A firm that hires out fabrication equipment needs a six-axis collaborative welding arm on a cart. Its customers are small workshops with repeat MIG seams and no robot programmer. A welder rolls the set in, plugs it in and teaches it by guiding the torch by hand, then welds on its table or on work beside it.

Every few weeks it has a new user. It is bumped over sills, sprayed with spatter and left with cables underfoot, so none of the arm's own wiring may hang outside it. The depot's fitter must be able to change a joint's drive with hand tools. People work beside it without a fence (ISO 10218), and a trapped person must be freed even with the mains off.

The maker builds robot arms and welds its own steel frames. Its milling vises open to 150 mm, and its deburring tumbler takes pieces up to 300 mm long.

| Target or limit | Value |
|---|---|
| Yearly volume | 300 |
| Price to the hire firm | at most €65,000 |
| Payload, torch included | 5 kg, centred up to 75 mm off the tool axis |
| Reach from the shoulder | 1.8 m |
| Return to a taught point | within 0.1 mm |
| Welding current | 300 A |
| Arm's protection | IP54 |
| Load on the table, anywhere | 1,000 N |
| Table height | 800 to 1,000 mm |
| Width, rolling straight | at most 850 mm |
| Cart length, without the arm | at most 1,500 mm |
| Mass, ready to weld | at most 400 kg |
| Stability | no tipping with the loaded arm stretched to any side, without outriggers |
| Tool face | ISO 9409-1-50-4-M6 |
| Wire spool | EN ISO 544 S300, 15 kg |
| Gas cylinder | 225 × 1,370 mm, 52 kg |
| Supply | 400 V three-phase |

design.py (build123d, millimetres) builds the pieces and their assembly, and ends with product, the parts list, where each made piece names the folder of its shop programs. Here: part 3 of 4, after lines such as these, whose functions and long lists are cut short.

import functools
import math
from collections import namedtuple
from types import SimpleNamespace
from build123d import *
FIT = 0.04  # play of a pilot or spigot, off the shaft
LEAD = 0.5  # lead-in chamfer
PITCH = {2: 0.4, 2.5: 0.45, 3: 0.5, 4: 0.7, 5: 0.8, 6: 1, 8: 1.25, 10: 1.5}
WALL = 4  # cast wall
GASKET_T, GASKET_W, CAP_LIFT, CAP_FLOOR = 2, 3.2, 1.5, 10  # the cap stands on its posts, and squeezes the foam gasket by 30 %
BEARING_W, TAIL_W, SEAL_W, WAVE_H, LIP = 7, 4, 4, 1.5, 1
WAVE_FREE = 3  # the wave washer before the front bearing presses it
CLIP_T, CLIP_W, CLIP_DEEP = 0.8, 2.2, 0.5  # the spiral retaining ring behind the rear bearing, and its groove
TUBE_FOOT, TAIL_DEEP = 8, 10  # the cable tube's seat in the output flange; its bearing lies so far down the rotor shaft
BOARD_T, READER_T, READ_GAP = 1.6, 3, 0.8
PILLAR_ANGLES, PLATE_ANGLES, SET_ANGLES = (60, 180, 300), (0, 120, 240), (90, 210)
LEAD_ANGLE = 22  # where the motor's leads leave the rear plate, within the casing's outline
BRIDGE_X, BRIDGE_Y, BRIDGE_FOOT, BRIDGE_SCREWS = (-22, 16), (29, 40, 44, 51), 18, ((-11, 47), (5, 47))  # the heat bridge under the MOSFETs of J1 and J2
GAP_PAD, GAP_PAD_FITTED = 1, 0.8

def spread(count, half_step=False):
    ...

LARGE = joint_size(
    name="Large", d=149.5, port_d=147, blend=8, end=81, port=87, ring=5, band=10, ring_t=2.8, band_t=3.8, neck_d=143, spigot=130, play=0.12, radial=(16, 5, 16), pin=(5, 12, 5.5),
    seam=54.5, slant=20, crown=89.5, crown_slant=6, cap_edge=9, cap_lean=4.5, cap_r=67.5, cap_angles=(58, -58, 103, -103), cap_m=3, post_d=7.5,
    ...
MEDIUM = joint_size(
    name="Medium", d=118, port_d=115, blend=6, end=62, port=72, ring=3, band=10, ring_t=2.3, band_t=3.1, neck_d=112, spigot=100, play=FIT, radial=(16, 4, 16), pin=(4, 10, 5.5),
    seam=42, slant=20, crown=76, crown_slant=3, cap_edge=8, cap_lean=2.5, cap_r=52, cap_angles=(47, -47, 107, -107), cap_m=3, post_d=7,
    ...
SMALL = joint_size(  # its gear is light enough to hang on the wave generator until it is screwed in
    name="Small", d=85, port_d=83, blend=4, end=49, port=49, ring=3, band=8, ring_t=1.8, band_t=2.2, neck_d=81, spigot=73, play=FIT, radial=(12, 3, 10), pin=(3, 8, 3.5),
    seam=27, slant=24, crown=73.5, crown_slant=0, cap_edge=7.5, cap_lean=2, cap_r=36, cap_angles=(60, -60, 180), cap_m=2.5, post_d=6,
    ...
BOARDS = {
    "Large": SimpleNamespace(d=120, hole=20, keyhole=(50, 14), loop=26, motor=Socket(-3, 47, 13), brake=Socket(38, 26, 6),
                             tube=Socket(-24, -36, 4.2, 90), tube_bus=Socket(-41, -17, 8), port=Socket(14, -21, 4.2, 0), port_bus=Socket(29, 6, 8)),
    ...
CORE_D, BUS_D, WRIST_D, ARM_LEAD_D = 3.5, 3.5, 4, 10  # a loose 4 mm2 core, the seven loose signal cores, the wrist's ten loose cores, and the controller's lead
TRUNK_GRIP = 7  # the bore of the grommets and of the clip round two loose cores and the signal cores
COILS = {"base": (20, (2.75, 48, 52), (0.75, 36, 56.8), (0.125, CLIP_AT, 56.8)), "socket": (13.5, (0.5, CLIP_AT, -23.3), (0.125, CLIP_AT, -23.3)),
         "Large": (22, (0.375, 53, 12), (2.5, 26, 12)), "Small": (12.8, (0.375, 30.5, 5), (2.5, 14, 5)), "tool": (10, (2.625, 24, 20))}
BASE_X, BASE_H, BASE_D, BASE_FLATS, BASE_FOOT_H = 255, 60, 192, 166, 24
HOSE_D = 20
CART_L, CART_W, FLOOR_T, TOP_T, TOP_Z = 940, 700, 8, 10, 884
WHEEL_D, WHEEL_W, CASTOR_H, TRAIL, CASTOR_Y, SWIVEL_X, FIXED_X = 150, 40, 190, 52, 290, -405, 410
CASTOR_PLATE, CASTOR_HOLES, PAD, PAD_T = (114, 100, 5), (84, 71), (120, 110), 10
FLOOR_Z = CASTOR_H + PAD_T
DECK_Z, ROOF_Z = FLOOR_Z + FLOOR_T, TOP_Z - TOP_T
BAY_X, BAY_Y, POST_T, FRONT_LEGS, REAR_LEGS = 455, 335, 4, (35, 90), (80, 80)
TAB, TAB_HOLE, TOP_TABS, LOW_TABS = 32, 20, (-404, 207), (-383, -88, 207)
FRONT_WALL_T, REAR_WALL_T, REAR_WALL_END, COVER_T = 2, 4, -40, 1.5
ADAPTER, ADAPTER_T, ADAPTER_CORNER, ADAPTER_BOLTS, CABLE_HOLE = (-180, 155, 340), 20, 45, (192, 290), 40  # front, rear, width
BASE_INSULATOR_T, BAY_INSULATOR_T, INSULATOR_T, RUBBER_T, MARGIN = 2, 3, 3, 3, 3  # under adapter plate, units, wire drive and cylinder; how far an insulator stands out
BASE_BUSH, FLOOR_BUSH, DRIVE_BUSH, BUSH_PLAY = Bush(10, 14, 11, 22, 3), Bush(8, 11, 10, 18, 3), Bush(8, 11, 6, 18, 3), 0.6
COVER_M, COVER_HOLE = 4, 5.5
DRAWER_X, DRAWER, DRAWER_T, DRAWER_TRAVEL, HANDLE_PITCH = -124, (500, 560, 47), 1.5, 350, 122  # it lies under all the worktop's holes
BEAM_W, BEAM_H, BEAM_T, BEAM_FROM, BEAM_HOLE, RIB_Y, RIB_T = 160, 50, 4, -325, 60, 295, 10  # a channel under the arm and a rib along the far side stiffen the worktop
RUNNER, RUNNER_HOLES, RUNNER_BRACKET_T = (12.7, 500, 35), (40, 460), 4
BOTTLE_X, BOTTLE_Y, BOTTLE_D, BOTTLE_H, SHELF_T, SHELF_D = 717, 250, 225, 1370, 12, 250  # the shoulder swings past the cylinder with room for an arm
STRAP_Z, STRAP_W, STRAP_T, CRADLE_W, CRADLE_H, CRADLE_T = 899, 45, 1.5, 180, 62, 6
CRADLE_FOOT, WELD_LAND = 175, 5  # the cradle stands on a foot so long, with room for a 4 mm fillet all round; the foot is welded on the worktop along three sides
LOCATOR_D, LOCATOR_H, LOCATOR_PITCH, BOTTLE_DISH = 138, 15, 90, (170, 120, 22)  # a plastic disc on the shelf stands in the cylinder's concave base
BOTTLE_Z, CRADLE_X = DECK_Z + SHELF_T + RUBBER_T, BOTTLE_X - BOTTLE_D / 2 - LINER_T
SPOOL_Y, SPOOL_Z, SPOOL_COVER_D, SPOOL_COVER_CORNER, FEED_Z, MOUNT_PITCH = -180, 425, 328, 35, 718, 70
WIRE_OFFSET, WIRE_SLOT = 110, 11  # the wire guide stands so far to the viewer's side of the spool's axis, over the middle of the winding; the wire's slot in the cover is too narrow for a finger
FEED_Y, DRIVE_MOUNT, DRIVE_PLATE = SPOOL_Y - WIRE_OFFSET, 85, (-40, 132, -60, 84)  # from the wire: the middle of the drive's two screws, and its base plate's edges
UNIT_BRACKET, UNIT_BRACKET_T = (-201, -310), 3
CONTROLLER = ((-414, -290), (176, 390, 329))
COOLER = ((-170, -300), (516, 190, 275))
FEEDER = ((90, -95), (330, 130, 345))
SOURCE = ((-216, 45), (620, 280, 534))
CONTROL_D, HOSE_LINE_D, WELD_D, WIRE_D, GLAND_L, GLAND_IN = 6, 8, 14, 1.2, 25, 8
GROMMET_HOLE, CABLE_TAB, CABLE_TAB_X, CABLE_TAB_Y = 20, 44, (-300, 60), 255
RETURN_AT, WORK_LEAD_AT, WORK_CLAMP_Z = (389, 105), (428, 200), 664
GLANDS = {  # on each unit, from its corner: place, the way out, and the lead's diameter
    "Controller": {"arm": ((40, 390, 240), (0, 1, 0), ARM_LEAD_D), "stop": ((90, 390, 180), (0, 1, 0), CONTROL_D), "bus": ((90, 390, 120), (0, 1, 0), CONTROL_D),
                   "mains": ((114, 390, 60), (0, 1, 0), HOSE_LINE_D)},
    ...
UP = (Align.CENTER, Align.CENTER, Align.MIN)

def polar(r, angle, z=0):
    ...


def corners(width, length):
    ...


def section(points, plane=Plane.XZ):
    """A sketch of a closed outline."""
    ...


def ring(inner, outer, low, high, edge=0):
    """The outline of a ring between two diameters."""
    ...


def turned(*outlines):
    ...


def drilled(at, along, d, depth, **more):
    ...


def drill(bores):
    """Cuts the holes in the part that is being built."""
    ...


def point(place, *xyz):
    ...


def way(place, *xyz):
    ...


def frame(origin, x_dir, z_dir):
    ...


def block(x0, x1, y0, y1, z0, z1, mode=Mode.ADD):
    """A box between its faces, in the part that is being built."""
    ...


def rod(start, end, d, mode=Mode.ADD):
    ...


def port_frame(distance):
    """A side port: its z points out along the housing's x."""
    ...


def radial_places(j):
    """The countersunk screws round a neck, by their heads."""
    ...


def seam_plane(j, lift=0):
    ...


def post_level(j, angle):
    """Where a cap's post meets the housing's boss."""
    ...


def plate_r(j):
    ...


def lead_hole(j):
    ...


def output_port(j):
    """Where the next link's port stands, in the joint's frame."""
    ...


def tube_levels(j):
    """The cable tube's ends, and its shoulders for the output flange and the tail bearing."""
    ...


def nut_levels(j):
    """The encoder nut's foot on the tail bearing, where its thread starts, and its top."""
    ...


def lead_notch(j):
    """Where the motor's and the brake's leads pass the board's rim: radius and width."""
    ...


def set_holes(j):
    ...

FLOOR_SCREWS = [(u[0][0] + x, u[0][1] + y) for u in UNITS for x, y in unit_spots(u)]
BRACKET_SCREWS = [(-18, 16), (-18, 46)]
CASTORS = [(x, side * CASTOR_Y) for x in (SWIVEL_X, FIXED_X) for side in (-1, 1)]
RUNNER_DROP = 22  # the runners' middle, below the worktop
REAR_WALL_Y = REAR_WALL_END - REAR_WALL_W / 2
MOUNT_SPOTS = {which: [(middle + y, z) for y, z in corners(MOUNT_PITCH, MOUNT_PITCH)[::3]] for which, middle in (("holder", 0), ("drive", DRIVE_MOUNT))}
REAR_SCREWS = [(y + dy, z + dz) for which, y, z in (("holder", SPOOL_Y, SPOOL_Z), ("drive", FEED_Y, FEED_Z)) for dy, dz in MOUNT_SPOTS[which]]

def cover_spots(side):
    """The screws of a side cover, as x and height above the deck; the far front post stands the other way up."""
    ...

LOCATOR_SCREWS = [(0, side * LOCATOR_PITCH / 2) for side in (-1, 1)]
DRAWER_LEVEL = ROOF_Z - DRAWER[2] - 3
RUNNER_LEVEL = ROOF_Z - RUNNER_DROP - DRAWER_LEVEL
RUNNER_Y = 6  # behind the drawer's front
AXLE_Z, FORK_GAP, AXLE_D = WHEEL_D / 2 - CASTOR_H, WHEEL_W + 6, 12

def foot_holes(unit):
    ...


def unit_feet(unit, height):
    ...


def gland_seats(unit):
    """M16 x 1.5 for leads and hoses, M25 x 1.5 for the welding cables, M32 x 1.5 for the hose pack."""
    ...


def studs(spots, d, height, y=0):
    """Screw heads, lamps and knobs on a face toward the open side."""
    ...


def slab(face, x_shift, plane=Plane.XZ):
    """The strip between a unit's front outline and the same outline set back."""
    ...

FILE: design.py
def make_feeder_case():
    length, width, height = FEEDER[1]
    with BuildPart() as feeder:
        rod((length - 150, 0, height - 150), (length - 150, width, height - 150), 300)  # the round housing
        block(0, length - 150, 0, width, 12, height - 110)
        block(0, length, 0, width, 12, 120)
        unit_feet(FEEDER, 12)
        extrude(section([(6, 230), (6, 326), (16, 332), (132, 296), (150, 250), (134, 250), (122, 282), (22, 312), (22, 230)], Plane.XZ.offset(-20)), -24)  # handle
        rod((112, 90, height - 110), (112, 90, height + 16), 40)
        rod((length - 20, 100, height - 150), (length, 100, height - 150), 44)  # seat of the hose pack's gland
        for x in (233, 276):  # knobs
            rod((x, 65, height - 45), (x, 65, height + 10), 12)
            rod((x, 65, height + 10), (x, 65, height + 20), 24)
        for z in (height - 12, height + 4):  # the lid's catch
            extrude(section([(280, z + 4), (306, z - 6), (306, z), (280, z + 10)], Plane.XZ), -24)
        block(284, 302, 4, 20, height - 60, height + 4)
        drill(gland_seats("Wire feeder"))
    return feeder.part


def make_feeder_cap():
    return turned([(0, 10), (20, 10), (20, 0), (32, 0), (32, 14, 2), (0, 14)])


SOURCE_FACE = [(0, 0), (0, 385), (52, 534)]
SOURCE_TOP = 48


def source_body():
    length, width, height = SOURCE[1]
    extrude(section([(0, 20), (width, 20), (width, height, 28), (0, height, 28)], Plane.YZ), length)


def source_trim():
    length, _, height = SOURCE[1]
    return section([(24, 75), (24, 326), (10, 326), (0, 357), *SOURCE_FACE[1:], (length, height), (length, height - SOURCE_TOP), (100, height - SOURCE_TOP), (48, 378), (48, 75)])


def make_source_case():
    with BuildPart() as case:
        source_body()
        extrude(slab([(x - 90, z) for x, z in SOURCE_FACE], 90), -SOURCE[1][1], mode=Mode.SUBTRACT)
        extrude(source_trim(), -SOURCE[1][1], mode=Mode.SUBTRACT)
        unit_feet(SOURCE, 20)
        studs([(78, 338)], 50, 8)
        studs([(170, 464), (61, 366)], 14, 3)
        drill([drilled((x, 0, z), (0, 1, 0), 6, 3, flat=True) for x, z in ((128, 398), (341, 400), (369, 349))])  # sunk screws
        block(0, 62, 0, -8, 169, 300)  # corner guard
        block(0, 24, 0, -8, 300, 326)
        block(0, 44, 0, -4, 20, 74)  # and the corner of the plinth
        drill(gland_seats("Welding source"))
    return case.part


def make_source_top():
    width, (low, high) = SOURCE[1][1], (Vector(x, 0, z) for x, z in SOURCE_FACE[1:])
    with BuildPart() as top:
        source_body()
        extrude(source_trim(), -width, mode=Mode.INTERSECT)
        for y, side in ((0, 1), (width, -1)):  # the bezel's bevelled edges
            edge = Plane(low + Vector(0, y, 0), (high - low).cross(Vector(0, -1, 0)), high - low)
            extrude(section([(-1, -side), (15, -side), (-1, 26 * side)], edge), (high - low).length + 10, dir=high - low, mode=Mode.SUBTRACT)
        extrude(section([(high.X + 2, high.Z), (high.X - 4, high.Z), (high.X - 15, high.Z - 15), (high.X - 6, high.Z - 25)], Plane.XZ.offset(-40)), 80 - width)  # brow over the panel
        drill([drilled((x, 0, 494), (0, 1, 0), 9, 3, flat=True) for x in (121, 361, 600)])
        extrude(slab([(100, SOURCE[1][2] - SOURCE_TOP), (118, SOURCE[1][2])], 1.5), -30, mode=Mode.SUBTRACT)  # seam between bezel and lid
    return top.part


def make_source_fittings():
    """The two knobs on the sloping panel, and the clip over the lid's edge."""
    _, width, height = SOURCE[1]
    with BuildPart() as fittings:
        for x, z in ((-11, 438), (14, 518)):
            rod((x, width / 2, z), (x + 12, width / 2, z), 52)
            rod((x, width / 2, z), (x + 40, width / 2, z), 12)
        add(make_source_top(), mode=Mode.SUBTRACT)
        extrude(section([(0, height - SOURCE_TOP), (0, height - 28), (28, height), (26, height + 2), (-3, height - 27), (-3, height - SOURCE_TOP)], Plane.YZ.offset(535)), 10, dir=(1, 0, 0))
    return fittings.part


def make_lifting_eye():
    with BuildPart() as eye:
        Cylinder(11, 10, align=UP)
        with Locations(Location((0, 0, 26), (0, 90, 0))):
            Torus(15, 4)
    return eye.part


def make_gas_cylinder():
    """The guard, with valve and regulator under it, is drawn as a plain boss."""
    r, shoulder, (outer, inner, dish) = BOTTLE_D / 2, BOTTLE_H - 52, BOTTLE_DISH
    return turned([(0, dish), (inner / 2, dish), (outer / 2, 0), (r, 0, 6), (r, shoulder - 56), (r - 56, shoulder, "arc", -56), (51, shoulder), (51, BOTTLE_H, 2), (0, BOTTLE_H)])


def make_glands(unit):
    """The glands and hose couplings that a unit is sold with, all drawn alike."""
    with BuildPart() as glands:
        for seat, (_, _, lead) in zip(gland_seats(unit), GLANDS[unit].values()):
            r = seat.d / 2
            add(Plane(seat.at, z_dir=-seat.along) * turned([(lead / 2, -GLAND_IN), (r, -GLAND_IN), (r, 0), (r + 3, 0), (r + 3, 4), (r + 1.5, 4), (r + 1.5, GLAND_L, 3), (lead / 2, GLAND_L)]))
    return glands.part


SPOOL_SEAT, SPOOL_W, SPOOL_BORE, SPOOL_PIN_R, SPOOL_CHEEK = 18, 103, 50.5, 44.5, 8  # EN ISO 544 spool S300, at its widest and with its least bore
HUB_THREAD, BACK_PLATE, MOUNT_LEVELS = 12, (10, 14), {"holder": (0, 14), "drive": (INSULATOR_T, 14)}
SPOOL_END, WINDING = SPOOL_SEAT + SPOOL_W, (190, 262)  # the winding's diameters
WIRE_PLANE, GUIDE_END = SPOOL_SEAT + SPOOL_W / 2, SPOOL_COVER_D / 2 + 1  # the guide's mouth: from the rear wall, and above the spool's axis
GUIDE_D, GUIDE_BORE, BELL_D, BELL_L, BELL_R = 13, 2, 12.4, 35, 120  # on its bell mouth the wire turns by up to 17 degrees, less tightly than on the spool's core


def mount_holes(which):
    low, high = MOUNT_LEVELS[which]
    return [drilled((y, z, low), (0, 0, 1), 8, high - low, flat=True) for y, z in MOUNT_SPOTS[which]]


def spool_profile(inset, level):
    """Of cover and back plate: round, with a square corner under the wire guide."""
    r = SPOOL_COVER_D / 2 - inset
    with BuildSketch(Plane.XY.offset(level)) as profile:
        Circle(r)
        Rectangle(r, r, align=(Align.MAX, Align.MIN))
        fillet(profile.vertices().filter_by(lambda v: v.X < -1 and v.Y > 1), SPOOL_COVER_CORNER - inset)
    return profile.sketch

def make_spool_holder():
    """Back plate and spindle."""
    low, high = BACK_PLATE
    with BuildPart() as holder:
        revolve(section([(0, 0), (60, 0), (60, high), (15, high), (15, SPOOL_END), (18, SPOOL_END), (18, SPOOL_END + 4), (0, SPOOL_END + 4)]), Axis.Z)
        extrude(spool_profile(2, low), high - low)
        drill(mount_holes("holder"))
    return holder.part


def make_spool_hub():
    low, top = BACK_PLATE[1] + 0.05, SPOOL_END + HUB_THREAD
    with BuildPart() as hub:
        revolve(section([(15.05, low), (52, low), (52, SPOOL_SEAT), (25, SPOOL_SEAT), (25, SPOOL_END - 4), (24, SPOOL_END - 4), (24, top), (19, top), (19, SPOOL_END - 0.05), (15.05, SPOOL_END - 0.05)]), Axis.Z)
        rod((SPOOL_PIN_R, 0, SPOOL_SEAT), (SPOOL_PIN_R, 0, SPOOL_SEAT + 12), 9)  # drive pin
    return hub.part


def make_spool_reel():
    low, high, bore, core = SPOOL_SEAT, SPOOL_END, SPOOL_BORE / 2, WINDING[0] / 2
    with BuildPart() as reel:
        revolve(section([(bore, low), (150, low), (150, low + SPOOL_CHEEK), (core, low + SPOOL_CHEEK), (core, high - SPOOL_CHEEK), (150, high - SPOOL_CHEEK), (150, high), (bore, high)]), Axis.Z)
        rod((SPOOL_PIN_R, 0, low), (SPOOL_PIN_R, 0, low + 15), 10, Mode.SUBTRACT)
    return reel.part


def make_wire_coil():
    return turned(ring(*WINDING, SPOOL_SEAT + SPOOL_CHEEK, SPOOL_END - SPOOL_CHEEK))


def make_spool_nut():
    return turned(ring(48, 66, SPOOL_END, SPOOL_END + HUB_THREAD - 1, 1))


def make_spool_cover():
    r, (low, high), edge, top, tongue = SPOOL_COVER_D / 2, BACK_PLATE, 6, 139, 10
    bead = [(r - 1, low), (r - 2, low), (r - 2.6, low - 0.7), (r - 2.6, low - 1.5), (r - 2, edge), (r - 1, edge)]  # its back lies at 40 degrees to the pull
    with BuildPart() as cover:
        extrude(spool_profile(0, edge), top - edge)
        chamfer(cover.edges().group_by(Axis.Z)[-1], 6)
        with BuildPart(mode=Mode.SUBTRACT) as room:
            extrude(spool_profile(2, edge), top - 2 - edge)
            chamfer(room.edges().group_by(Axis.Z)[-1], 5)
        extrude(spool_profile(2, high) - spool_profile(4, high), 2)
        for angle in (75, 195, 315):
            revolve(section(bead, Plane.XZ.rotated((0, 0, angle - tongue / 2))), Axis.Z, tongue)
            with Locations(*[Location(polar(r - 2, a, edge), (0, 0, a)) for a in (angle - tongue / 2 - 0.5, angle + tongue / 2 + 0.5)]):
                Box(8, 1.5, 24, align=UP, mode=Mode.SUBTRACT)
        with Locations(Location(polar(r + 6, -30, 100), (0, 0, -30))):
            Box(15, 30, 3, align=UP)
        with BuildSketch(Plane.XZ.offset(-r)):  # the wire's slot is open to the rim, so that the cover goes on and off over a threaded wire
            with Locations((-WIRE_OFFSET, 0)):
                SlotCenterToCenter(2 * WIRE_PLANE + BELL_D, WIRE_SLOT, rotation=90)
        extrude(amount=5, mode=Mode.SUBTRACT)
    return cover.part


def make_wire_drive():
    """Its z points away from the rear wall, its y up. The wire runs straight through it, from the guide to the torch's socket in its head."""
    wire, mouth = WIRE_PLANE, SPOOL_Z + GUIDE_END - FEED_Z
    with BuildPart() as drive:
        rod((-42, 0, wire - 1), (-35, 0, wire - 1), 124)
        chamfer(drive.edges().sort_by(Axis.X)[0], 4)
        drill([drilled((-42, y, wire - 5), (1, 0, 0), 6, 2, flat=True) for y in (-28, 32)])  # the cover's screws
        rod((-35, 0, wire + 3), (35, 0, wire + 3), 136)
        rod((35, 0, wire), (150, 0, wire), 70)  # the motor
        block(*DRIVE_PLATE, *MOUNT_LEVELS["drive"])
        rod((0, 60, wire), (0, 100, wire), 20)
        block(-16, 16, 92, 124, wire - 16, wire + 16)
        block(-20, 20, 84, 124, 20, wire - 20)
        block(-12, 12, 80, 84.5, INSULATOR_T, wire - 11)
        rod((0, 108, wire - 26), (0, 108, wire - 11), 12)
        rod((0, 124, wire - 13), (0, 130, wire - 13), 5)
        rod((-20, 108, 36), (-23, 108, 36), 16)  # the screw for the current
        drill([drilled((-23, 108, 36), (1, 0, 0), 7, 3, flat=True), drilled((0, 124, wire), (0, -1, 0), HOSE_D, 22, flat=True)])  # the torch's socket
        for y in (66, -60):  # pressure screws
            rod((0, y, wire + 14), (0, y, wire + 64), 14)
            rod((0, y, wire + 61), (0, y, wire + 84), 22)
        rod((0, -60, wire), (0, mouth, wire), GUIDE_D)  # wire guide
        bell = turned([(0, 0), (BELL_D / 2, 0), (GUIDE_BORE / 2, BELL_L, "arc", BELL_R), (GUIDE_BORE / 2, 2 * BELL_L), (0, 2 * BELL_L)])
        add(Plane((0, mouth, wire), z_dir=(0, 1, 0)) * bell, mode=Mode.SUBTRACT)
        drill(mount_holes("drive"))
    return drive.part


def make_work_clamp():
    """Parked on the rear wall's free edge: its jaws lie either side of x = 0, its tail points along y."""
    jaw = [(REAR_WALL_T / 2, -25), (10, -25), (12, 20), (24, 110), (18, 110), (6, 35), (0, 30), (0, 4), (REAR_WALL_T / 2, 4)]
    with BuildPart() as clamp:
        for side in (-1, 1):
            extrude(section([(side * x, y) for x, y in jaw], Plane.XY), 14, both=True)
        rod((-19, 90, 0), (-19, 125, 0), WELD_D + 4)
    return clamp.part


# ================================================================ where everything goes
PIECES, PLACES, BODIES = {}, {}, {"frame": []}
JOINS, JOINTS, COUPLES, DRIVES, STOPS, CABLES = [], [], [], [], [], []
BLUE, PALE, BLACK, RED, ALU = "#1559c8 paint", "#dedbe0 plastic", "#242425 paint", "#d8261c paint", "#b4b2b6 anodised aluminium"
CAST, BAR, STEEL = "aluminium A356", "aluminium 6061-T6", "mild steel S235"  # the castings are heat-treated to T6, which no step lists
GREY, RUBBER = "#282828 rubber", "rubber CR"  # the sheet is an insulating grade
X, Y, Z, HERE = Vector(1, 0, 0), Vector(0, 1, 0), Vector(0, 0, 1), Location()
PATCH = "nylon patch"  # locks screws near plastics, which thread lock would crack


def made(name, material, finish, **more):
    PIECES[name] = {"folder": name.lower().replace(" ", "_"), "material": material, "finish": finish, **more}
    return name


def bought(name, sold_as, material, finish, grams, **more):
    PIECES[name] = {"bought": sold_as, "material": material, "finish": finish, "grams": grams, **more}
    return name


def thread(d, start, end, male=False, pitch=None):
    return {"male": male, "d": d, "pitch": pitch or PITCH[d], "from": list(start), "to": list(end)}


def put(name, body, place):
    """One more copy of a piece; gives the copy's name."""
    PLACES.setdefault(name, []).append(place)
    BODIES.setdefault(body, []).append(copy := f"{name}-{len(PLACES[name])}")
    return copy


def screws(standard, m, length, body, places, lock="thread lock"):
    name = {"ISO4762": "Cap", "ISO7380": "Button", "ISO10642": "Countersunk", "ISO4026": "Set"}[standard] + f" screw M{m}x{length}" + (f", {lock}" if lock else "")
    PIECES[name] = {"bought": f"{standard} M{m}x{length}", **({"finish": "zinc steel"} if standard == "ISO7380" else {})}
    return [put(name, body, p) for p in places]


def head(at, out):
    return Plane(Vector(at), z_dir=Vector(out)).location


def step(copies, direction=None, travel=0):
    copies = [copies] if isinstance(copies, str) else list(copies)
    return {"put": copies, "from": [round(v, 6) for v in direction], "travel": travel} if travel else {"put": copies}


def led(copies, *moves):
    """A step whose way in is several straight moves, from the place outward."""
    return {"put": copies, "path": [list(move) for move in moves]}


def group(name, steps, direction=None, travel=0):
    return [{"group": name, "steps": steps}, step("@" + name, direction, travel)]


def radial_steps(copies, places, travel):
    return [step(copy, way(place, 0, 0, 1), travel) for copy, place in zip(copies, places)]


def dowel(d, length, body, place, holder, name="Clocking pin"):
    """A pin that is pressed in, against its own z."""
    PIECES[name := f"{name} {d}x{length}"] = {"bought": f"ISO2338 {d}x{length}"}
    JOINS.append([copy := put(name, body, place), holder, "press"])
    return step(copy, way(place, Z), 15)


def clocking_pin(j, port, body, spigot):
    """In a spigot; it enters the neck's slot, so that the two go together one way only."""
    d, length, proud = j.pin
    return dowel(d, length, body, port * head((j.spigot / 2 + proud - length, 0, j.neck / 2), X), spigot)


def close_port(j, port, body):
    """The screws round a neck, and the ring and band over them."""
    places = [port * p for p in radial_places(j)]
    steps = radial_steps(screws("ISO10642", *j.radial[1:], body, places), places, 20)
    holder = NECKS[tuple(round(v, 1) for v in port.position)]
    for name, material, finish, z in (("ring", "silicone", "#ecebf0 plastic", 0), ("band", "rubber CR", "#2b2b2b plastic" if j is LARGE else "#9a9ca0 plastic", j.ring)):
        copy = put(made(f"{j.name} {name}", material, finish), body, port * Pos(0, 0, z))
        JOINS.append([copy, holder, "press"])
        steps.append({"put": [copy], "in_place": "opened"})  # a closed ring, parked on the link beforehand and drawn over the screws now
    return steps


NECKS = {}


def neck_of(copy, port):
    NECKS[tuple(round(v, 1) for v in port.position)] = copy
    return port


def grommet(name, hole, panel, bore, body, holder, place, side=-1):
    copy = put(bought(name, f"slit membrane grommet for a {hole} mm hole, {panel} mm panel, pierced {bore}", "rubber EPDM", "black rubber", round(hole ** 2 * (panel + 5) / 1200, 1)), body, place)
    JOINS.append([copy, holder, "snap"])
    return step(copy, way(place, 0, 0, side), 20)


def build_joint(name, j, at, case, out, neck, inward=False):
    """One joint: its housing is on the body "case", its output on "out", in the given neck. Gives its steps, and those of its cap."""
    n, g, b, rotor_body, up, down = j.name, j.grams, BOARDS[j.name], name + " rotor", way(at, 0, 0, 1), way(at, 0, 0, -1)
    gear = f"strain wave reducer size {j.gear}, high-torque hat type with crossed roller bearing, {j.ratio} to 1, {j.rated} N m average, {j.peak} N m peak"
    motor = f"frameless torque motor {j.stator_d} x {j.stack}, bore {j.rotor_bore}, 48 V, {j.watts} W, {j.motor_nm} N m"
    brake = f"spring-applied brake {j.brake_nm} N m with steel-cored disc, {j.brake_d} x {j.brake_t}, hollow shaft, released by 48 V at {j.brake_watts} W and held by 24 V"
    m, out_at, (tail_bore, _), tube_top, (_, nut_start, nut_top) = j.out_screws[1], neck * output_port(j).inverse(), j.tail, tube_levels(j)[-1], nut_levels(j)
    taps = [thread(m, polar(j.spline_pcd / 2, a, j.race), polar(j.spline_pcd / 2, a, j.race + 2.6 * m)) for a in j.out_angles]
    holds = {"threads": [thread(3, polar(j.gear_pcd / 2, a, j.brim), polar(j.gear_pcd / 2, a, j.brim - 9)) for a in j.hold_angles]} if j.hold_angles else {}
    housing = put(made(f"{n} housing", CAST, BLUE), case, at)
    casing = put(made(f"{n} motor casing", BAR, "aluminium"), case, at)
    rear = put(made(f"{n} rear plate", BAR, "aluminium"), case, at)
    shaft = put(made(f"{n} rotor shaft", "alloy steel 42CrMo4", "blackened steel"), rotor_body, at)
    flange = put(made(f"{n} output flange", "aluminium 7075-T6", "aluminium"), out, out_at)
    tube = put(made(f"{n} cable tube", BAR, "aluminium", threads=[thread(tail_bore, (0, 0, tube_top), (0, 0, nut_start - 1.5 * j.tube[2]), True, j.tube[2])]), out, at)
    nut = put(made(f"{n} encoder nut", BAR, "aluminium", threads=[thread(tail_bore, (0, 0, nut_top), (0, 0, nut_start), False, j.tube[2])]), out, at)  # with thread lock
    spline = put(bought(f"{n} circular spline", gear, "ductile iron", "grey steel", g["spline"]), out, at)
    inner = put(bought(f"{n} crossed roller bearing inner ring", gear, "bearing steel", "bright steel", g["inner"], threads=taps), out, at)
    outer = put(bought(f"{n} crossed roller bearing outer ring", gear, "bearing steel", "blackened steel", g["outer"], **holds), case, at)
    flex = put(bought(f"{n} flexspline", gear, "alloy steel", "bright steel", g["flex"]), case, at)
    wave = put(bought(f"{n} wave generator", gear, "alloy steel", "bright steel", g["wave"]), rotor_body, at)
    o_rings = []
    for which, (bore, cord), body, z in (("spline", j.spline_ring, out, j.out + j.spline_ring[1] / 4), ("brim", j.brim_ring, case, j.case - j.brim_ring[1] / 4)):
        PIECES[f"{n} {which} O-ring"] = {"bought": f"ORING {bore}x{cord}", "material": "rubber NBR"}
        o_rings.append(put(f"{n} {which} O-ring", body, at * Pos(0, 0, z)))
    stator = put(bought(f"{n} motor stator", motor, "laminated silicon steel", "steel", g["stator"]), case, at)
    coils = put(bought(f"{n} motor windings", motor, "copper, potted", "copper", g["coils"]), case, at)
    rotor = put(bought(f"{n} motor rotor", motor, "steel ring with neodymium magnets", "nickel", g["rotor"]), rotor_body, at)
    seal = put(bought(f"{n} shaft seal", f"rotary shaft seal {j.track} x {j.seal_d} x {SEAL_W}, NBR", "rubber NBR", "black rubber", j.seal_d // 10), case, at)
    sleeve = put(bought(f"{n} lead grommet", f"rubber cable grommet {j.lead} x {j.lead + 1.5}", "rubber NBR", "black rubber", round(j.lead ** 2 / 200, 2)), case, at * head(lead_hole(j).at, -Z))
    bearings = {}
    for which, series, (bore, outside), width, z, bodies in (("front", 6800, j.front, BEARING_W, j.floor - BEARING_W, (rotor_body, case)), ("rear", 6800, j.rear, BEARING_W, j.back, (rotor_body, case)),
                                                             ("tail", 6700, j.tail, TAIL_W, j.tail_z, (out, rotor_body))):
        sold_as = f"thin section ball bearing {series + (bore // 5 if bore >= 20 else 1)}{' 2RS' * (which == 'tail')}, {bore} x {outside} x {width}"
        bearings[which] = [put(bought(f"{n} {which} bearing {part} ring", sold_as, "bearing steel", "bright steel", round((outside ** 2 - bore ** 2) * width / 460, 1)), body, at * Pos(0, 0, z))
                           for part, body in zip(("inner", "outer"), bodies)]
    spring = put(bought(f"{n} wave washer", f"wave spring washer for a {j.front[1]} mm bearing, {WAVE_FREE} high, {3 * j.front[1]} N at {WAVE_H}", "spring steel", "blackened steel", 2),
                 case, at * Pos(0, 0, j.floor - BEARING_W - WAVE_H))
    clip = put(bought(f"{n} retaining ring", f"spiral retaining ring for a {j.rear[0]} mm shaft, {CLIP_T} thick", "spring steel", "blackened steel", round(j.rear[0] / 24, 1), flexible=True), rotor_body, at)
    magnet = put(bought(f"{n} brake body", brake, STEEL, "zinc steel", g["brake"]), case, at)
    disc = put(bought(f"{n} brake disc", brake, "steel with bonded linings", "black linings", g["disc"]), rotor_body, at)
    fast = put(bought(f"{n} motor encoder ring", f"magnetic encoder ring on a set-screw hub, bore {j.ring_bore} H7, 17 bit", "stainless steel 430", "#5a4636 plastic", g["motor_ring"],
                      threads=[thread(3, h.at, h.at + h.along * 4) for h in set_holes(j)]), rotor_body, at)
    slow = put(bought(f"{n} output encoder ring", f"magnetic encoder ring, bore {tail_bore + 3}, absolute 19 bit", "stainless steel 430", "#5a4636 plastic", g["out_ring"]), out, at)
    reader = put(bought(f"{n} encoder reader", f"two-track magnetic encoder reader for {j.rear[0]} mm rings, with non-volatile turn counter, 3.3 V, SPI", "glass-epoxy board", "black plastic", 2), case, at)
    board_at = at * Pos(0, 0, j.board_z)
    board = put(made(f"{n} drive board", "FR4", "green"), case, board_at)
    grips = [grommet(f"{n} {which} grommet", hole, BOARD_T, WRIST_D if j is SMALL or j is MEDIUM and not x else TRUNK_GRIP, case, board, board_at * Pos(x, 0, 0))
             for which, x, hole in (("tube", 0, b.hole), ("port", *b.keyhole))]
    pillar = bought(f"Pillar M{j.pillar_m}x{j.pillar}, thread lock", f"male-female hexagon standoff M{j.pillar_m} x {j.pillar} + 6, brass", "brass", "brass", j.pillar / 5,
                    threads=[thread(j.pillar_m, (0, 0, 0), (0, 0, -6), True), thread(j.pillar_m, (0, 0, j.pillar), (0, 0, j.pillar - 7))])
    pillars = [put(pillar, case, at * Rot(0, 0, a) * Pos(j.pillar_r, 0, j.plate_top)) for a in PILLAR_ANGLES]
    gasket = put(made(f"{n} cap gasket", "foam", "#ecebf0 plastic"), case, at * seam_plane(j).location)  # closed-cell silicone foam, self-adhesive underneath
    cap = put(made(f"{n} cap", "PC-ABS", PALE), case, at)

    def circle(size, body, r, z, angles=None, out_z=1, lock="thread lock"):
        return screws("ISO4762", *size[-2:], body, [at * head(polar(r, a, z), (0, 0, out_z)) for a in angles or spread(size[0])], lock)

    gear_screws = circle(j.gear_screws, case, j.gear_pcd / 2, j.race, out_z=-1)
    out_screws = circle(j.out_screws, out, j.spline_pcd / 2, j.flange_z + m + 0.5, j.out_angles, -1)
    wave_screws = circle(j.wave_screws, rotor_body, j.wave_pcd / 2, j.out + LEAD + j.wave_screws[1] + 0.3, out_z=-1)
    plate_screws = circle((j.plate_m, 12 if j is SMALL else 16), case, plate_r(j), j.plate_top, PLATE_ANGLES)
    brake_screws = circle(j.brake_screws, case, j.brake_pcd / 2, j.brake_top, [a + 30 for a in PLATE_ANGLES])
    board_screws = circle((j.pillar_m, 6), case, j.pillar_r, j.board_z + BOARD_T, PILLAR_ANGLES, lock=PATCH)
    cap_screws = screws("ISO4762", j.cap_m, CAP_FLOOR + 6, case, [at * Pos(polar(j.cap_r, a, post_level(j, a) + CAP_FLOOR)) for a in j.cap_angles], PATCH)
    set_places = [at * head(h.at + h.along * FIT / 2, -h.along) for h in set_holes(j)]
    JOINS.extend([[stator, casing, "glue"], [rotor, shaft, "glue"], [seal, casing, "press"], [sleeve, rear, "press"], [bearings["front"][0], shaft, "press"], [bearings["rear"][0], shaft, "press"],
                  [bearings["tail"][1], shaft, "glue"], [slow, nut, "glue"], [tube, flange, "glue"], [reader, board, "solder"], [gasket, housing, "glue"]])
    neck_of(housing, at * port_frame(j.port))
    axis = dict(type="hinge", at=list(at.position), axis=[round(v, 6) for v in up])
    JOINTS.append({"name": name, "on": out if inward else case, "moves": case if inward else out, **axis, "range": [-360, 360]})  # no hard stops: the controller keeps the arm off cart and cylinder
    JOINTS.append({"name": rotor_body, "on": case, "moves": rotor_body, **axis})
    COUPLES.append({"follows": rotor_body, "drive": name, "ratio": (j.ratio + 1) * (-1 if inward else 1), "between": [wave, flex if inward else spline], "unit": True})
    DRIVES.append({"joint": name, "by": [stator, rotor], "rated": j.rated, "peak": j.peak, "speed": j.speed, "brake": True})  # rated: the gear's limit for average torque
    cartridge = [  # the front bearing is pressed on the bare shaft by its inner ring; with the shaft it passes through the stator, and slides into the casing
        step(casing), step(seal, up, 80), step(spring, up, 80), step([stator, coils], up, 60),
        *group(f"{name} shaft", [step(shaft), step(bearings["front"], down, 45), step(rotor, up, 100)], up, 120),
        *group(f"{name} rear plate", [step(rear), step(sleeve, up, 20)], up, 70), step(plate_screws, up, 70), step(bearings["rear"], up, 50), {"put": [clip], "in_place": "wound"},
        step([magnet, disc], up, 60), step(brake_screws, up, 50), step(fast, up, 30), *radial_steps(screws("ISO4026", 3, 4, rotor_body, set_places), set_places, 10), step(pillars, up, 50),
        step(o_rings[1], down, 30), step([spline, inner, outer, flex, wave], down, 60), step(wave_screws, down, 30)]
    if j.hold_angles:
        cartridge.append(step(circle((3, j.hold_l), case, j.gear_pcd / 2, j.ledge, j.hold_angles), up, 30))
    if j is LARGE:
        on_plate = at * Pos(0, 0, j.plate_top)
        bridge = put(made("Heat bridge", "aluminium 6063-T6", "aluminium"), case, on_plate)
        pad = put(bought("Gap pad", "self-adhesive thermal gap pad 38 x 11 x 1, 3 W/m K, insulating", "silicone", "#7f9fc0 plastic", 1), case, board_at * Pos(0, 0, -GAP_PAD_FITTED))
        JOINS.append([pad, bridge, "glue"])
        cartridge += [step(bridge, up, 40), step(screws("ISO4762", 3, 25, case, [on_plate * Pos(x, y, BRIDGE_FOOT) for x, y in BRIDGE_SCREWS]), up, 45), step(pad, up, 10)]
    steps = [step(housing), *group(f"{name} cartridge", cartridge, down, 170), step(gear_screws, down, 70), step(o_rings[0], down, 20),
             *group(f"{name} output", [step(flange), step(tube, up, 20), clocking_pin(j, neck, out, flange)], down, 160), step(out_screws, down, 40), step(bearings["tail"], up, 70),
             *group(f"{name} output encoder", [step(nut), step(slow, up, 10)], up, 70),
             *group(f"{name} board", [step(board), step(reader, down, 10), *grips], up, 60), step(board_screws, up, 50)]
    # the motor's and the brake's leads
    joint = SimpleNamespace(steps=steps, cap=[step(gasket, up, 60), step(cap, up, 80), step(cap_screws, up, 80)], name=name, j=j, at=at, case=case, out=out, up=up, down=down)
    notch = polar(lead_notch(j)[0], LEAD_ANGLE)
    beside = polar(j.lead / 2 + 1, LEAD_ANGLE - 90)
    cable(j.lead, "#c03020 rubber", [*loop(joint, b.motor, notch - beside * 0.3), *[(case, at, polar(j.lead_r, LEAD_ANGLE, z), -Z) for z in (j.plate_top + 2, j.stack_z + j.stack + j.coil)]])
    cable(1.5, "#e0c020 rubber", [*loop(joint, b.brake, notch + beside, 0.7), (case, at, polar(j.brake_d / 2, LEAD_ANGLE - 12, j.brake_top - 3), polar(-1, LEAD_ANGLE - 12))])
    return joint


def cable(d, finish, stations):
    CABLES.append({"d": d, "finish": finish, "through": [[body, [round(v, 2) for v in point(place, p)], [round(v, 4) for v in way(place, t).normalized()]] for body, place, p, t in stations]})


def backward(stations):
    return [(body, place, p, -Vector(t)) for body, place, p, t in stations[::-1]]


def fixed(at, along):
    return "frame", Location(), at, along


def gland(unit, name):
    """Out of a unit, through its gland."""
    corner, (at, out, _) = {"Controller": CONTROLLER, "Welding source": SOURCE, "Cooler": COOLER, "Wire feeder": FEEDER}[unit][0], GLANDS[unit][name]
    return [fixed(Vector(*corner, DECK_Z) + Vector(at) + Vector(out) * length, out) for length in (0, GLAND_L)]


def loop(joint, socket, hole, share=1, side=0):
    """From a socket, in a slack loop over the board, to where the lead goes down through it; "side" picks a pole of a lying socket."""
    j = joint.j
    level, high, middle = Z * (j.board_z + BOARD_T), share * BOARDS[j.name].loop, Vector(socket.x, socket.y)
    if socket.mouth is None:
        stations = [(middle + Z * socket.high, Z)]
    else:
        out, bend = polar(1, socket.mouth), (high - socket.high) / 2
        mouth = middle + out * 9.5 + polar(3.6 * side, socket.mouth + 90) + Z * socket.high
        stations = [(mouth, out), (mouth + out * 16, out), (mouth + out * (16 + bend) + Z * bend, Z)]
    start = Vector(stations[-1][0].X, stations[-1][0].Y)
    stations += [((start + hole) / 2 + Z * high, hole - start), (hole + Z * 2, -Z), (hole - Z * (BOARD_T + 2), -Z)]
    return [(joint.case, joint.at, p + level, t) for p, t in stations]


STRANDS = {"plus": (CORE_D, "#c03020 rubber", (-1, -1.8), -1), "minus": (CORE_D, GREY, (-1, 1.8), 1), "bus": (BUS_D, "#3060c0 rubber", (2.1, 0), 0), "wrist": (WRIST_D, GREY, (0, 0), 0)}  # with its place in the bundle, and its pole
TRUNK = ("plus", "minus", "bus")


def tube_leg(joint, strand="wrist"):
    """From a board's socket through the grommet in its middle, into the joint's cable tube."""
    b, (_, _, (x, y), pole) = BOARDS[joint.j.name], STRANDS[strand]
    return loop(joint, b.tube_bus if strand == "bus" else b.tube, Vector(x, y), side=pole)


def rim_leg(joint, strand="wrist"):
    """From a board's socket through the grommet by its rim."""
    b, (_, _, (x, y), pole) = BOARDS[joint.j.name], STRANDS[strand]
    return loop(joint, b.port_bus if strand == "bus" else b.port, Vector(b.keyhole[0] + x, y), side=pole if joint.j is MEDIUM else -pole)


def port_leg(joint, strand="wrist"):
    """On from there, down beside the motor and straight out of the side port."""
    j, (d, _, (x, y), _) = joint.j, STRANDS[strand]
    riser, bend = (j.case_d / 2 + j.r - WALL) / 2, 4 * d
    return rim_leg(joint, strand) + [(joint.case, joint.at, p, t) for p, t in (((riser + x, y, j.plate_top + 3), -Z), ((riser + x, y, bend), -Z), ((riser + bend, y, x), X))]


def tube_mouth(j, neck):
    """Where a joint's cable tube ends, in the neck that holds its output."""
    return neck * Pos(0, 0, j.gap - 1 - TUBE_FOOT)


def service_coil(name, body, mouth, strand="wrist", side=1):
    """Out of a mouth along its -z, aside in two bends, and round its axis: the slack that takes up a joint's turn. "side" turns the bundle over."""
    (bend, *stretches), (x, y) = COILS[name], STRANDS[strand][2]
    path = [(Vector(0, math.cos(a) - 1, -math.sin(a)) * bend, Vector(0, -math.sin(a), -math.cos(a))) for a in map(math.radians, (0, 30, 60))]
    path += [(Vector(bend, -bend) + polar(bend, a, -bend), polar(1, a + 90)) for a in (180, 225, 270, 315)]
    r, angle, depth = bend * (1 + math.sqrt(2)), -45, bend
    for turns, to_r, to_depth in stretches:
        count = round(8 * turns)
        out, down = (to_r - r) / count, (to_depth - depth) / count
        for k in range(1, count + 1):
            r, angle, depth = r + out, angle + 45, depth + down
            path.append((polar(r, angle, -depth), (polar(r * math.pi / 4, angle + 90) + polar(out, angle, -down) * (k < count)).normalized()))
    across = [-Y] + [(Z - t * t.Z).normalized() for _, t in path[1:]]
    return [(body, mouth, p + u * x * side + t.cross(u) * y, t) for (p, t), u in zip(path, across)]


# ---------------------------------------------------------------- cart
def upright(x, y, z, facing):
    """A plate on edge: its y is up, its thickness runs along "facing"."""
    return frame((x, y, z), Z.cross(facing), facing)


RETURN_LUG = (8, 3, WELD_D)  # screw, palm and lead
SMALL_WASHER, WASHER, BOLT_WASHER = (4.3, 9, 0.8), (8.4, 16, 1.6), (10.5, 20, 2)  # ISO 7089: bore, outside and thickness
RETURN_PLACES = [Pos(*at, ROOF_Z) * Rot(0, 180, 0) for at in (RETURN_AT, WORK_LEAD_AT)]
ADAPTER_PLACE = Pos(BASE_X, 0, TOP_Z + BASE_INSULATOR_T)
SPOOL_PLACE, FEED_PLACE = (frame((BAY_X, y, z), Y, X) for y, z in ((SPOOL_Y, SPOOL_Z), (FEED_Y, FEED_Z)))
WORK_CLAMP_PLACE = Pos(BAY_X - REAR_WALL_T / 2, REAR_WALL_END, WORK_CLAMP_Z)

def build_cart():
    floor = put(made("Floor plate", STEEL, BLACK), "frame", Pos(0, 0, FLOOR_Z))
    top = put(made("Worktop", STEEL, "grey steel"), "frame", Pos(0, 0, ROOF_Z))  # bare: it is the work's way back to the source
    posts = [put(made("Front post", STEEL, BLACK), "frame", p) for p in (Pos(-BAY_X, -BAY_Y, DECK_Z), Pos(-BAY_X, BAY_Y, ROOF_Z) * Rot(180, 0, 0))]
    posts += [put(made("Rear post", STEEL, BLACK), "frame", p) for p in (Pos(BAY_X, -BAY_Y, ROOF_Z) * Rot(0, 180, 0), Pos(BAY_X, BAY_Y, DECK_Z) * Rot(0, 0, 180))]
    front = put(made("Front wall", STEEL, BLACK), "frame", upright(-BAY_X, 0, DECK_Z, X))
    rear = put(made("Rear wall", STEEL, BLACK), "frame", upright(BAY_X - REAR_WALL_T, REAR_WALL_Y, DECK_Z, X))
    tab = made("Cover tab", STEEL, BLACK)
    low_tabs = [put(tab, "frame", upright(x, side * BAY_Y, DECK_Z, -side * Y)) for side in (-1, 1) for x in LOW_TABS]
    top_tabs = [put(tab, "frame", upright(x, side * BAY_Y, ROOF_Z, -side * Y) * Rot(0, 0, 180)) for side in (-1, 1) for x in TOP_TABS]
    pads = [put(made("Castor pad", STEEL, BLACK), "frame", Pos(x, y, CASTOR_H)) for x, y in CASTORS]
    shelf = put(made("Cylinder shelf", STEEL, BLACK), "frame", Pos(BOTTLE_X, BOTTLE_Y, DECK_Z))
    tab_places = [upright(x, CABLE_TAB_Y, ROOF_Z, X) * Rot(0, 0, 180) for x in CABLE_TAB_X]
    cable_tabs = [put(made("Cable tab", STEEL, BLACK), "frame", p) for p in tab_places]
    cradle = put(made("Cylinder cradle", STEEL, "#58585a paint"), "frame", upright(CRADLE_X, BOTTLE_Y, TOP_Z + CRADLE_T, -X))
    cradle_foot = put(made("Cradle foot", STEEL, BLACK), "frame", Pos(CRADLE_X + WELD_LAND, BOTTLE_Y, TOP_Z) * Rot(0, 0, 90))
    runner_y, runner_z, runner_x = RUNNER_Y - BAY_Y, ROOF_Z - RUNNER_DROP, DRAWER[0] / 2 + RUNNER[0]
    hangers = [put(made("Runner bracket", STEEL, BLACK), "frame", upright(DRAWER_X + side * runner_x, runner_y + RUNNER[1] / 2, ROOF_Z, side * X) * Rot(0, 0, 180)) for side in (-1, 1)]
    beam = put(made("Worktop beam", STEEL, BLACK), "frame", Pos(BASE_X, 0, ROOF_Z - BEAM_H))
    rib = put(made("Worktop rib", STEEL, BLACK), "frame", upright(0, RIB_Y, ROOF_Z - BEAM_H, Y))
    # MAG fillet welds; the thin front wall is stitched to its posts
    JOINS.extend([[c, floor, "weld"] for c in [*posts, rear, *low_tabs, *pads, shelf]] + [[c, top, "weld"] for c in [*posts, rear, *top_tabs[1::2], *hangers, *cable_tabs, cradle_foot, beam, rib]]
                 + [[cradle, cradle_foot, "weld"]] + [[rib, c, "weld"] for c in (beam, posts[1], posts[3])]
                 + [[c, post, "weld"] for post, corner_tab in zip(posts, top_tabs[::2]) for c in (front, corner_tab)])
    weldment = [step(floor), step(pads, -Z, 30), step(low_tabs, Z, 50), step(shelf, Z, 50), step(posts, Z, 50), step(front, -X, 30), step(rear, X, 30), step(top_tabs[::2], Z, 50),
                *group("top", [step(top), step(top_tabs[1::2], -Z, 50), step(hangers + cable_tabs, -Z, 50), step(rib, -Z, 60), step(beam, -Z, 60), step(cradle_foot, Z, 20), step(cradle, Z, 80)], Z, 60)]
    order = group("weldment", weldment)
    order += [grommet("Bay grommet", GROMMET_HOLE, POST_T, ARM_LEAD_D, "frame", c, p * Pos(0, CABLE_TAB / 2, 0)) for c, p in zip(cable_tabs, tab_places)]
    PIECES["Lug washer"], PIECES["Adapter washer"], (m, t, _) = {"bought": "ISO7089 M8"}, {"bought": "ISO7089 M10"}, RETURN_LUG
    for place in RETURN_PLACES:
        stack = [put(bought("Return lug", "crimp cable lug 50 mm2, M8", "copper", "copper", 40), "frame", place), put("Lug washer", "frame", place * Pos(0, 0, t)),
                 *screws("ISO4762", m, 12, "frame", [place * Pos(0, 0, t + WASHER[2])], PATCH)]
        order += [led([copy], way(place, Z) * 60, -X * (place.position.X + 300), -Y * 700) for copy in stack]

    def bushes(name, bush, material, grams, seats):
        sold_as = f"{material} shoulder washer M{bush.m}, {bush.shank} x {bush.length}, collar {bush.collar} x {bush.t}"
        return [put(bought(name, sold_as, {"nylon": "PA6"}.get(material, material), "white plastic", grams), "frame", seat) for seat in seats]

    # the adapter plate is bolted down from below while the bay is empty
    seats = [head((BASE_X + x, y, ROOF_Z), -Z) for x, y in corners(*ADAPTER_BOLTS)]
    order += [step(put(made("Base insulator", "phenolic laminate", "black plastic"), "frame", Pos(BASE_X, 0, TOP_Z)), Z, 30), step(put(made("Adapter plate", STEEL, "#6c6c6e paint"), "frame", ADAPTER_PLACE), Z, 30)]
    order += [led(stack, -Z * 90, -Y * 600) for stack in (bushes("Base bush", BASE_BUSH, "glass-epoxy laminate", 3, seats), [put("Adapter washer", "frame", seat * Pos(0, 0, BASE_BUSH.t)) for seat in seats],
                                                          screws("ISO4762", 10, 30, "frame", [seat * Pos(0, 0, BASE_BUSH.t + BOLT_WASHER[2]) for seat in seats]))]

    swivel, fixed = (f"{kind}, 150 x 40 PU on aluminium, plate 114 x 100, 190 high, 400 kg" for kind in ("swivel castor with brake", "fixed castor"))
    wheels = []
    for k, (x, y) in enumerate(CASTORS):
        at, name = Pos(x, y, CASTOR_H), ("near ", "far ")[k % 2] + ("front", "rear")[k // 2]
        if x == SWIVEL_X:
            parts = [put(bought("Swivel castor plate", swivel, "zinc steel", "#e0e0e0 paint", 640), "frame", at), put(bought("Swivel castor fork", swivel, "zinc steel", "#e0e0e0 paint", 1400), name + " fork", at)]
            JOINTS.append({"name": name + " swivel", "type": "hinge", "on": "frame", "moves": name + " fork", "at": list(at.position), "axis": [0, 0, 1]})
            axle, tyre, on = at * Pos(-TRAIL, 0, AXLE_Z), bought("Swivel castor wheel", swivel, "aluminium with polyurethane tyre", "black rubber", 1100), name + " fork"
        else:
            parts = [put(bought("Fixed castor bracket", fixed, "zinc steel", "#e0e0e0 paint", 1000), "frame", at)]
            axle, tyre, on = at * Pos(0, 0, AXLE_Z), bought("Fixed castor wheel", fixed, "aluminium with polyurethane tyre", "black rubber", 1100), "frame"
        parts.append(put(tyre, name + " wheel", axle * Rot(90, 0, 0)))
        wheels.append([name + " wheel", parts[-1]])
        JOINTS.append({"name": name + " wheel", "type": "hinge", "on": on, "moves": name + " wheel", "at": list(axle.position), "axis": [0, 1, 0]})
        bolts = screws("ISO7380", 8, 12, "frame", [at * head((u, v, -CASTOR_PLATE[2]), -Z) for u, v in corners(*CASTOR_HOLES)])
        order += [step(parts, -Z, 40), led(bolts[::2], -Z * 30, -Y * 90), led(bolts[1::2], -Z * 30, Y * 90)]

    drawer_at = Pos(DRAWER_X, -BAY_Y, DRAWER_LEVEL)
    slide = f"partial-extension ball slide {RUNNER[2]} x {RUNNER[1]}, opens {DRAWER_TRAVEL}, with hold-in detent, 20 kg"
    channel = bought("Drawer slide cabinet rail", slide, "zinc steel", "zinc steel", 280, threads=[thread(4, (0, y, 0), (4, y, 0)) for y in RUNNER_HOLES])
    rail = bought("Drawer slide drawer rail", slide, "zinc steel", "zinc steel", 190, threads=[thread(4, (RUNNER[0], y, 0), (7, y, 0)) for y in RUNNER_HOLES])
    pull = bought("Drawer handle", f"pull handle, {HANDLE_PITCH} between M4 threads", "aluminium", "#151515 paint", 60, threads=[thread(4, (s * HANDLE_PITCH / 2, 0, 0), (s * HANDLE_PITCH / 2, -9, 0)) for s in (-1, 1)])
    drawer = [step(put(made("Drawer", "steel DC01", BLACK), "drawer", drawer_at)), step(put(pull, "drawer", drawer_at * Pos(0, 0, RUNNER_LEVEL)), -Y, 20),
              step(screws("ISO7380", 4, 8, "drawer", [drawer_at * head((s * HANDLE_PITCH / 2, DRAWER_T, RUNNER_LEVEL), Y) for s in (-1, 1)]), Y, 15)]
    outside = []
    for side in (-1, 1):
        at = Pos(DRAWER_X + side * runner_x, runner_y, runner_z) * Rot(0, 90 + 90 * side, 0)
        pair = [put(channel, "frame", at), put(rail, "drawer", at)]
        drawer += [step(pair, side * X, 20), step(screws("ISO7380", 4, 6, "drawer", [at * head((RUNNER[0] + DRAWER_T, y, 0), X) for y in RUNNER_HOLES]), -side * X, 15)]
        outside.append(led(screws("ISO7380", 4, 8, "frame", [at * head((-RUNNER_BRACKET_T, y, 0), -X) for y in RUNNER_HOLES]), side * X * 12, -Z * 60, -Y * 600))
    JOINTS.append({"name": "drawer", "type": "slide", "on": "frame", "moves": "drawer", "at": [DRAWER_X, 0, runner_z], "axis": [0, -1, 0], "range": [0, DRAWER_TRAVEL]})
    STOPS.extend({"joint": "drawer", "at": end, "between": pair} for end in (0, DRAWER_TRAVEL))
    order += group("drawer", drawer, -Z, 60) + outside

    def feet(unit, *which):
        return [thread(8, b.at, b.at + b.along * b.depth) for k, b in enumerate(foot_holes(unit)) if k in which]

    def unit(size, sold_as, parts):
        title = parts[0][0].removesuffix(" case")
        inside, outside = ([thread(b.d, b.at, b.at + b.along * (GLAND_IN if male else b.depth), male, 1.5) for b in gland_seats(title)] for male in (False, True))
        parts[0][4].extend(inside)
        parts.append((f"{title} cable glands", "PA6", "black plastic", 15 * len(outside), outside, HERE))
        return [put(bought(name, sold_as, material, finish, grams, **({"threads": taps} if taps else {})), "frame", Pos(*size[0], DECK_Z) * at) for name, material, finish, grams, taps, at in parts]

    source = unit(SOURCE, "inverter MIG/MAG welding source, 400 V three-phase with its own breaker, earth-current trip, two-channel safety stop input and fused 230 V outlet, 350 A", [
        ("Welding source case", STEEL, "#1c1c1c paint", 38000, feet(SOURCE, 0, 1), HERE), ("Welding source top", "ABS", "#a81a12 paint", 3000, None, HERE),
        ("Welding source fittings", "ABS", "#6a6a6c plastic", 60, None, HERE),
        *[("Welding source lifting eye", STEEL, "chrome", 60, None, Pos(x, SOURCE[1][1] / 2, SOURCE[1][2])) for x in (145, 602)]])
    feeder = unit(FEEDER, "wire feeder's supply unit, with motor control, gas valve and coolant manifold, 24 V", [("Wire feeder case", "ABS", "#1c1c1c plastic", 9000, feet(FEEDER, 0, 1), HERE), ("Wire feeder cap", "PP", "#c8c6e0 plastic", 30, None, Pos(112, 90, FEEDER[1][2] + 6))])
    cooler = unit(COOLER, "torch water cooler, 400 V, 1.2 kW", [
        ("Cooler case", STEEL, "#262626 paint", 9000, feet(COOLER, 0), HERE), ("Cooler cover", STEEL, RED, 5000, feet(COOLER, 1), HERE), ("Cooler bezel", "ABS", RED, 600, None, HERE), ("Cooler fittings", STEEL, "#e8e8e8 paint", 60, None, HERE)])
    controller = unit(CONTROLLER, "robot controller, 230 V in with fuse and earth, 48 V 25 A out, with braking resistor, two-channel safety relay with instant and timed outputs, brake supply, brake release battery and buttons, and pendant socket", [
        ("Controller case", STEEL, "#9a98b4 paint", 12000, feet(CONTROLLER, 0, 1), HERE), ("Controller front", STEEL, "#303030 paint", 900, None, HERE), ("Controller fittings", "zinc", "chrome", 150, None, HERE)])
    JOINS.append([*feeder[:2], "press"])
    seats = [head((x, y, FLOOR_Z), -Z) for x, y in FLOOR_SCREWS]
    bay = [led([put(made("Bay insulator", "phenolic laminate", "black plastic"), "frame", Pos(0, 0, DECK_Z))], Z * 40, -X * 24, -Y * 700),
           led(source, Z * 34, -X * 60, Y * 400), led(feeder, Z * 40, -X * 75, -Y * 500), led(cooler, Z * 40, -Y * 300), led(controller, Z * 40, -Y * 500),
           step(bushes("Floor bush", FLOOR_BUSH, "nylon", 1.2, seats), -Z, 15), step(screws("ISO7380", 8, 25, "frame", [seat * Pos(0, 0, FLOOR_BUSH.t) for seat in seats], PATCH), -Z, 30)]
    guard = Pos(*UNIT_BRACKET, DECK_Z)
    bay += [step(put(made("Unit bracket", STEEL, "#e0e0e0 paint"), "frame", guard), Z, 80), step(screws("ISO7380", 6, 10, "frame", [guard * Pos(x, y, UNIT_BRACKET_T) for x, y in BRACKET_SCREWS]), Z, 20)]

    def mounts(which):
        return [thread(8, b.at, b.at + b.along * b.depth) for b in mount_holes(which)]

    def hub_thread(male):
        return [thread(48, (0, 0, SPOOL_END - 4 * male), (0, 0, SPOOL_END + HUB_THREAD - 1 + male), male, 3)]

    spindle, wire, at = "braked spool hub for 300 mm spools, with drive pin and back plate", "welding wire 1.2 mm, 15 kg on a 300 mm spool", SPOOL_PLACE
    holder = put(bought("Spool holder", spindle, "PA6-GF30", "black plastic", 1150, threads=mounts("holder")), "frame", at)
    hub = put(bought("Spool hub", spindle, "PA6-GF30", "black plastic", 250, threads=hub_thread(True)), "spool", at)
    drive = put(bought("Wire drive", "four-roll wire drive, 24 V, with bell-mouthed guide tube and torch socket", "aluminium", "#1c1c1c paint", 2800, threads=mounts("drive")), "frame", FEED_PLACE)
    spool = [put(bought("Spool reel", wire, "PS", "clear", 700), "spool", at), put(bought("Spool wire", wire, "copper-coated steel", "#eec4b4 paint", 15000), "spool", at)]
    nut = put(bought("Spool nut", "spool hub nut M48 x 3", "PA6", "#5a5a5a plastic", 40, threads=hub_thread(False)), "spool", at)
    hood = put(bought("Spool cover", "clear cover for 300 mm spools, with open wire slot", "PC", "clear", 520), "frame", at)
    JOINS.append([hood, holder, "snap"])
    JOINTS.append({"name": "spool", "type": "hinge", "on": "frame", "moves": "spool", "at": list(at.position), "axis": [-1, 0, 0], "holds_by": [holder, hub]})
    seats = [head((BAY_X - REAR_WALL_T, y, z), -X) for y, z in REAR_SCREWS]
    insulator = put(made("Insulating plate", "acetal (POM)", "black plastic"), "frame", FEED_PLACE)
    wall_screws = screws("ISO7380", 8, 16, "frame", seats[:2], PATCH) + screws("ISO7380", 8, 20, "frame", [seat * Pos(0, 0, DRIVE_BUSH.t) for seat in seats[2:]], PATCH)
    work_clamp = put(bought("Work clamp", "spring work clamp 400 A, on a 4 m lead of 50 mm2", "zinc steel", "zinc steel", 380), "frame", WORK_CLAMP_PLACE)
    JOINS.append([work_clamp, rear, "clamp"])
    order += [step([holder, hub], X, 30), led(bushes("Drive bush", DRIVE_BUSH, "nylon", 1, seats[2:]), -X * 110, -Y * 300), step(insulator, X, 30), step(drive, X, 30), led(wall_screws, -X * 110, -Y * 300), *bay,
              step(spool, X, 130), step(nut, X, 20), step(hood, X, 150), led([work_clamp], Y * 30, X * 100)]

    cover = put(made("Side cover", "steel DC01", BLACK), "frame", frame((0, BAY_Y + COVER_T, DECK_Z), X, -Y))
    order += [step(cover, Y, 30)] + [step(screws("ISO7380", COVER_M, 6, "frame", [head((x, side * BAY_Y + COVER_T * (side > 0), DECK_Z + z), side * Y) for x, z in cover_spots(side)], False), side * Y, 15) for side in (1, -1)]
    bottle = put(bought("Gas cylinder", "shielding gas cylinder, 40 litres, with valve and regulator under a guard", "steel", "#cbc9d0 paint", 52000), "frame", Pos(BOTTLE_X, BOTTLE_Y, BOTTLE_Z))
    stand = Pos(BOTTLE_X, BOTTLE_Y, DECK_Z + SHELF_T)
    locator, mat = put(made("Cylinder locator", "acetal (POM)", "black plastic"), "frame", stand), put(made("Cylinder mat", RUBBER, "black rubber"), "frame", stand)
    liner = put(made("Cradle liner", RUBBER, "black rubber"), "frame", upright(CRADLE_X, BOTTLE_Y, TOP_Z + CRADLE_T + WELD_LAND, X))
    order += [step(locator, Z, 20), step(screws("ISO7380", 6, 25, "frame", [stand * head((x, y, -SHELF_T), -Z) for x, y in LOCATOR_SCREWS], PATCH), -Z, 30), step(mat, Z, 20), step(liner, X, 20)]
    strap_at = Pos(BOTTLE_X, BOTTLE_Y, STRAP_Z)
    belt = f"cylinder strap, {STRAP_W} mm polyester webbing with cam buckle, for cylinders 200 to 235 across"
    strap = [put(bought("Cylinder strap", belt, "fabric", "#242425 fabric", 70, flexible=True), "frame", strap_at), put(bought("Cylinder strap buckle", belt, "zinc", "zinc steel", 110), "frame", strap_at)]
    JOINS.extend([[mat, shelf, "glue"], [liner, cradle, "glue"], [bottle, mat, "rests"], [strap[0], bottle, "tie"]])  # contact adhesive
    gas = [led([bottle], Z * LOCATOR_H, X * 250), {"put": strap[:1], "in_place": "threaded"}, step(strap[1], Y, 30)]
    return order, gas, wheels
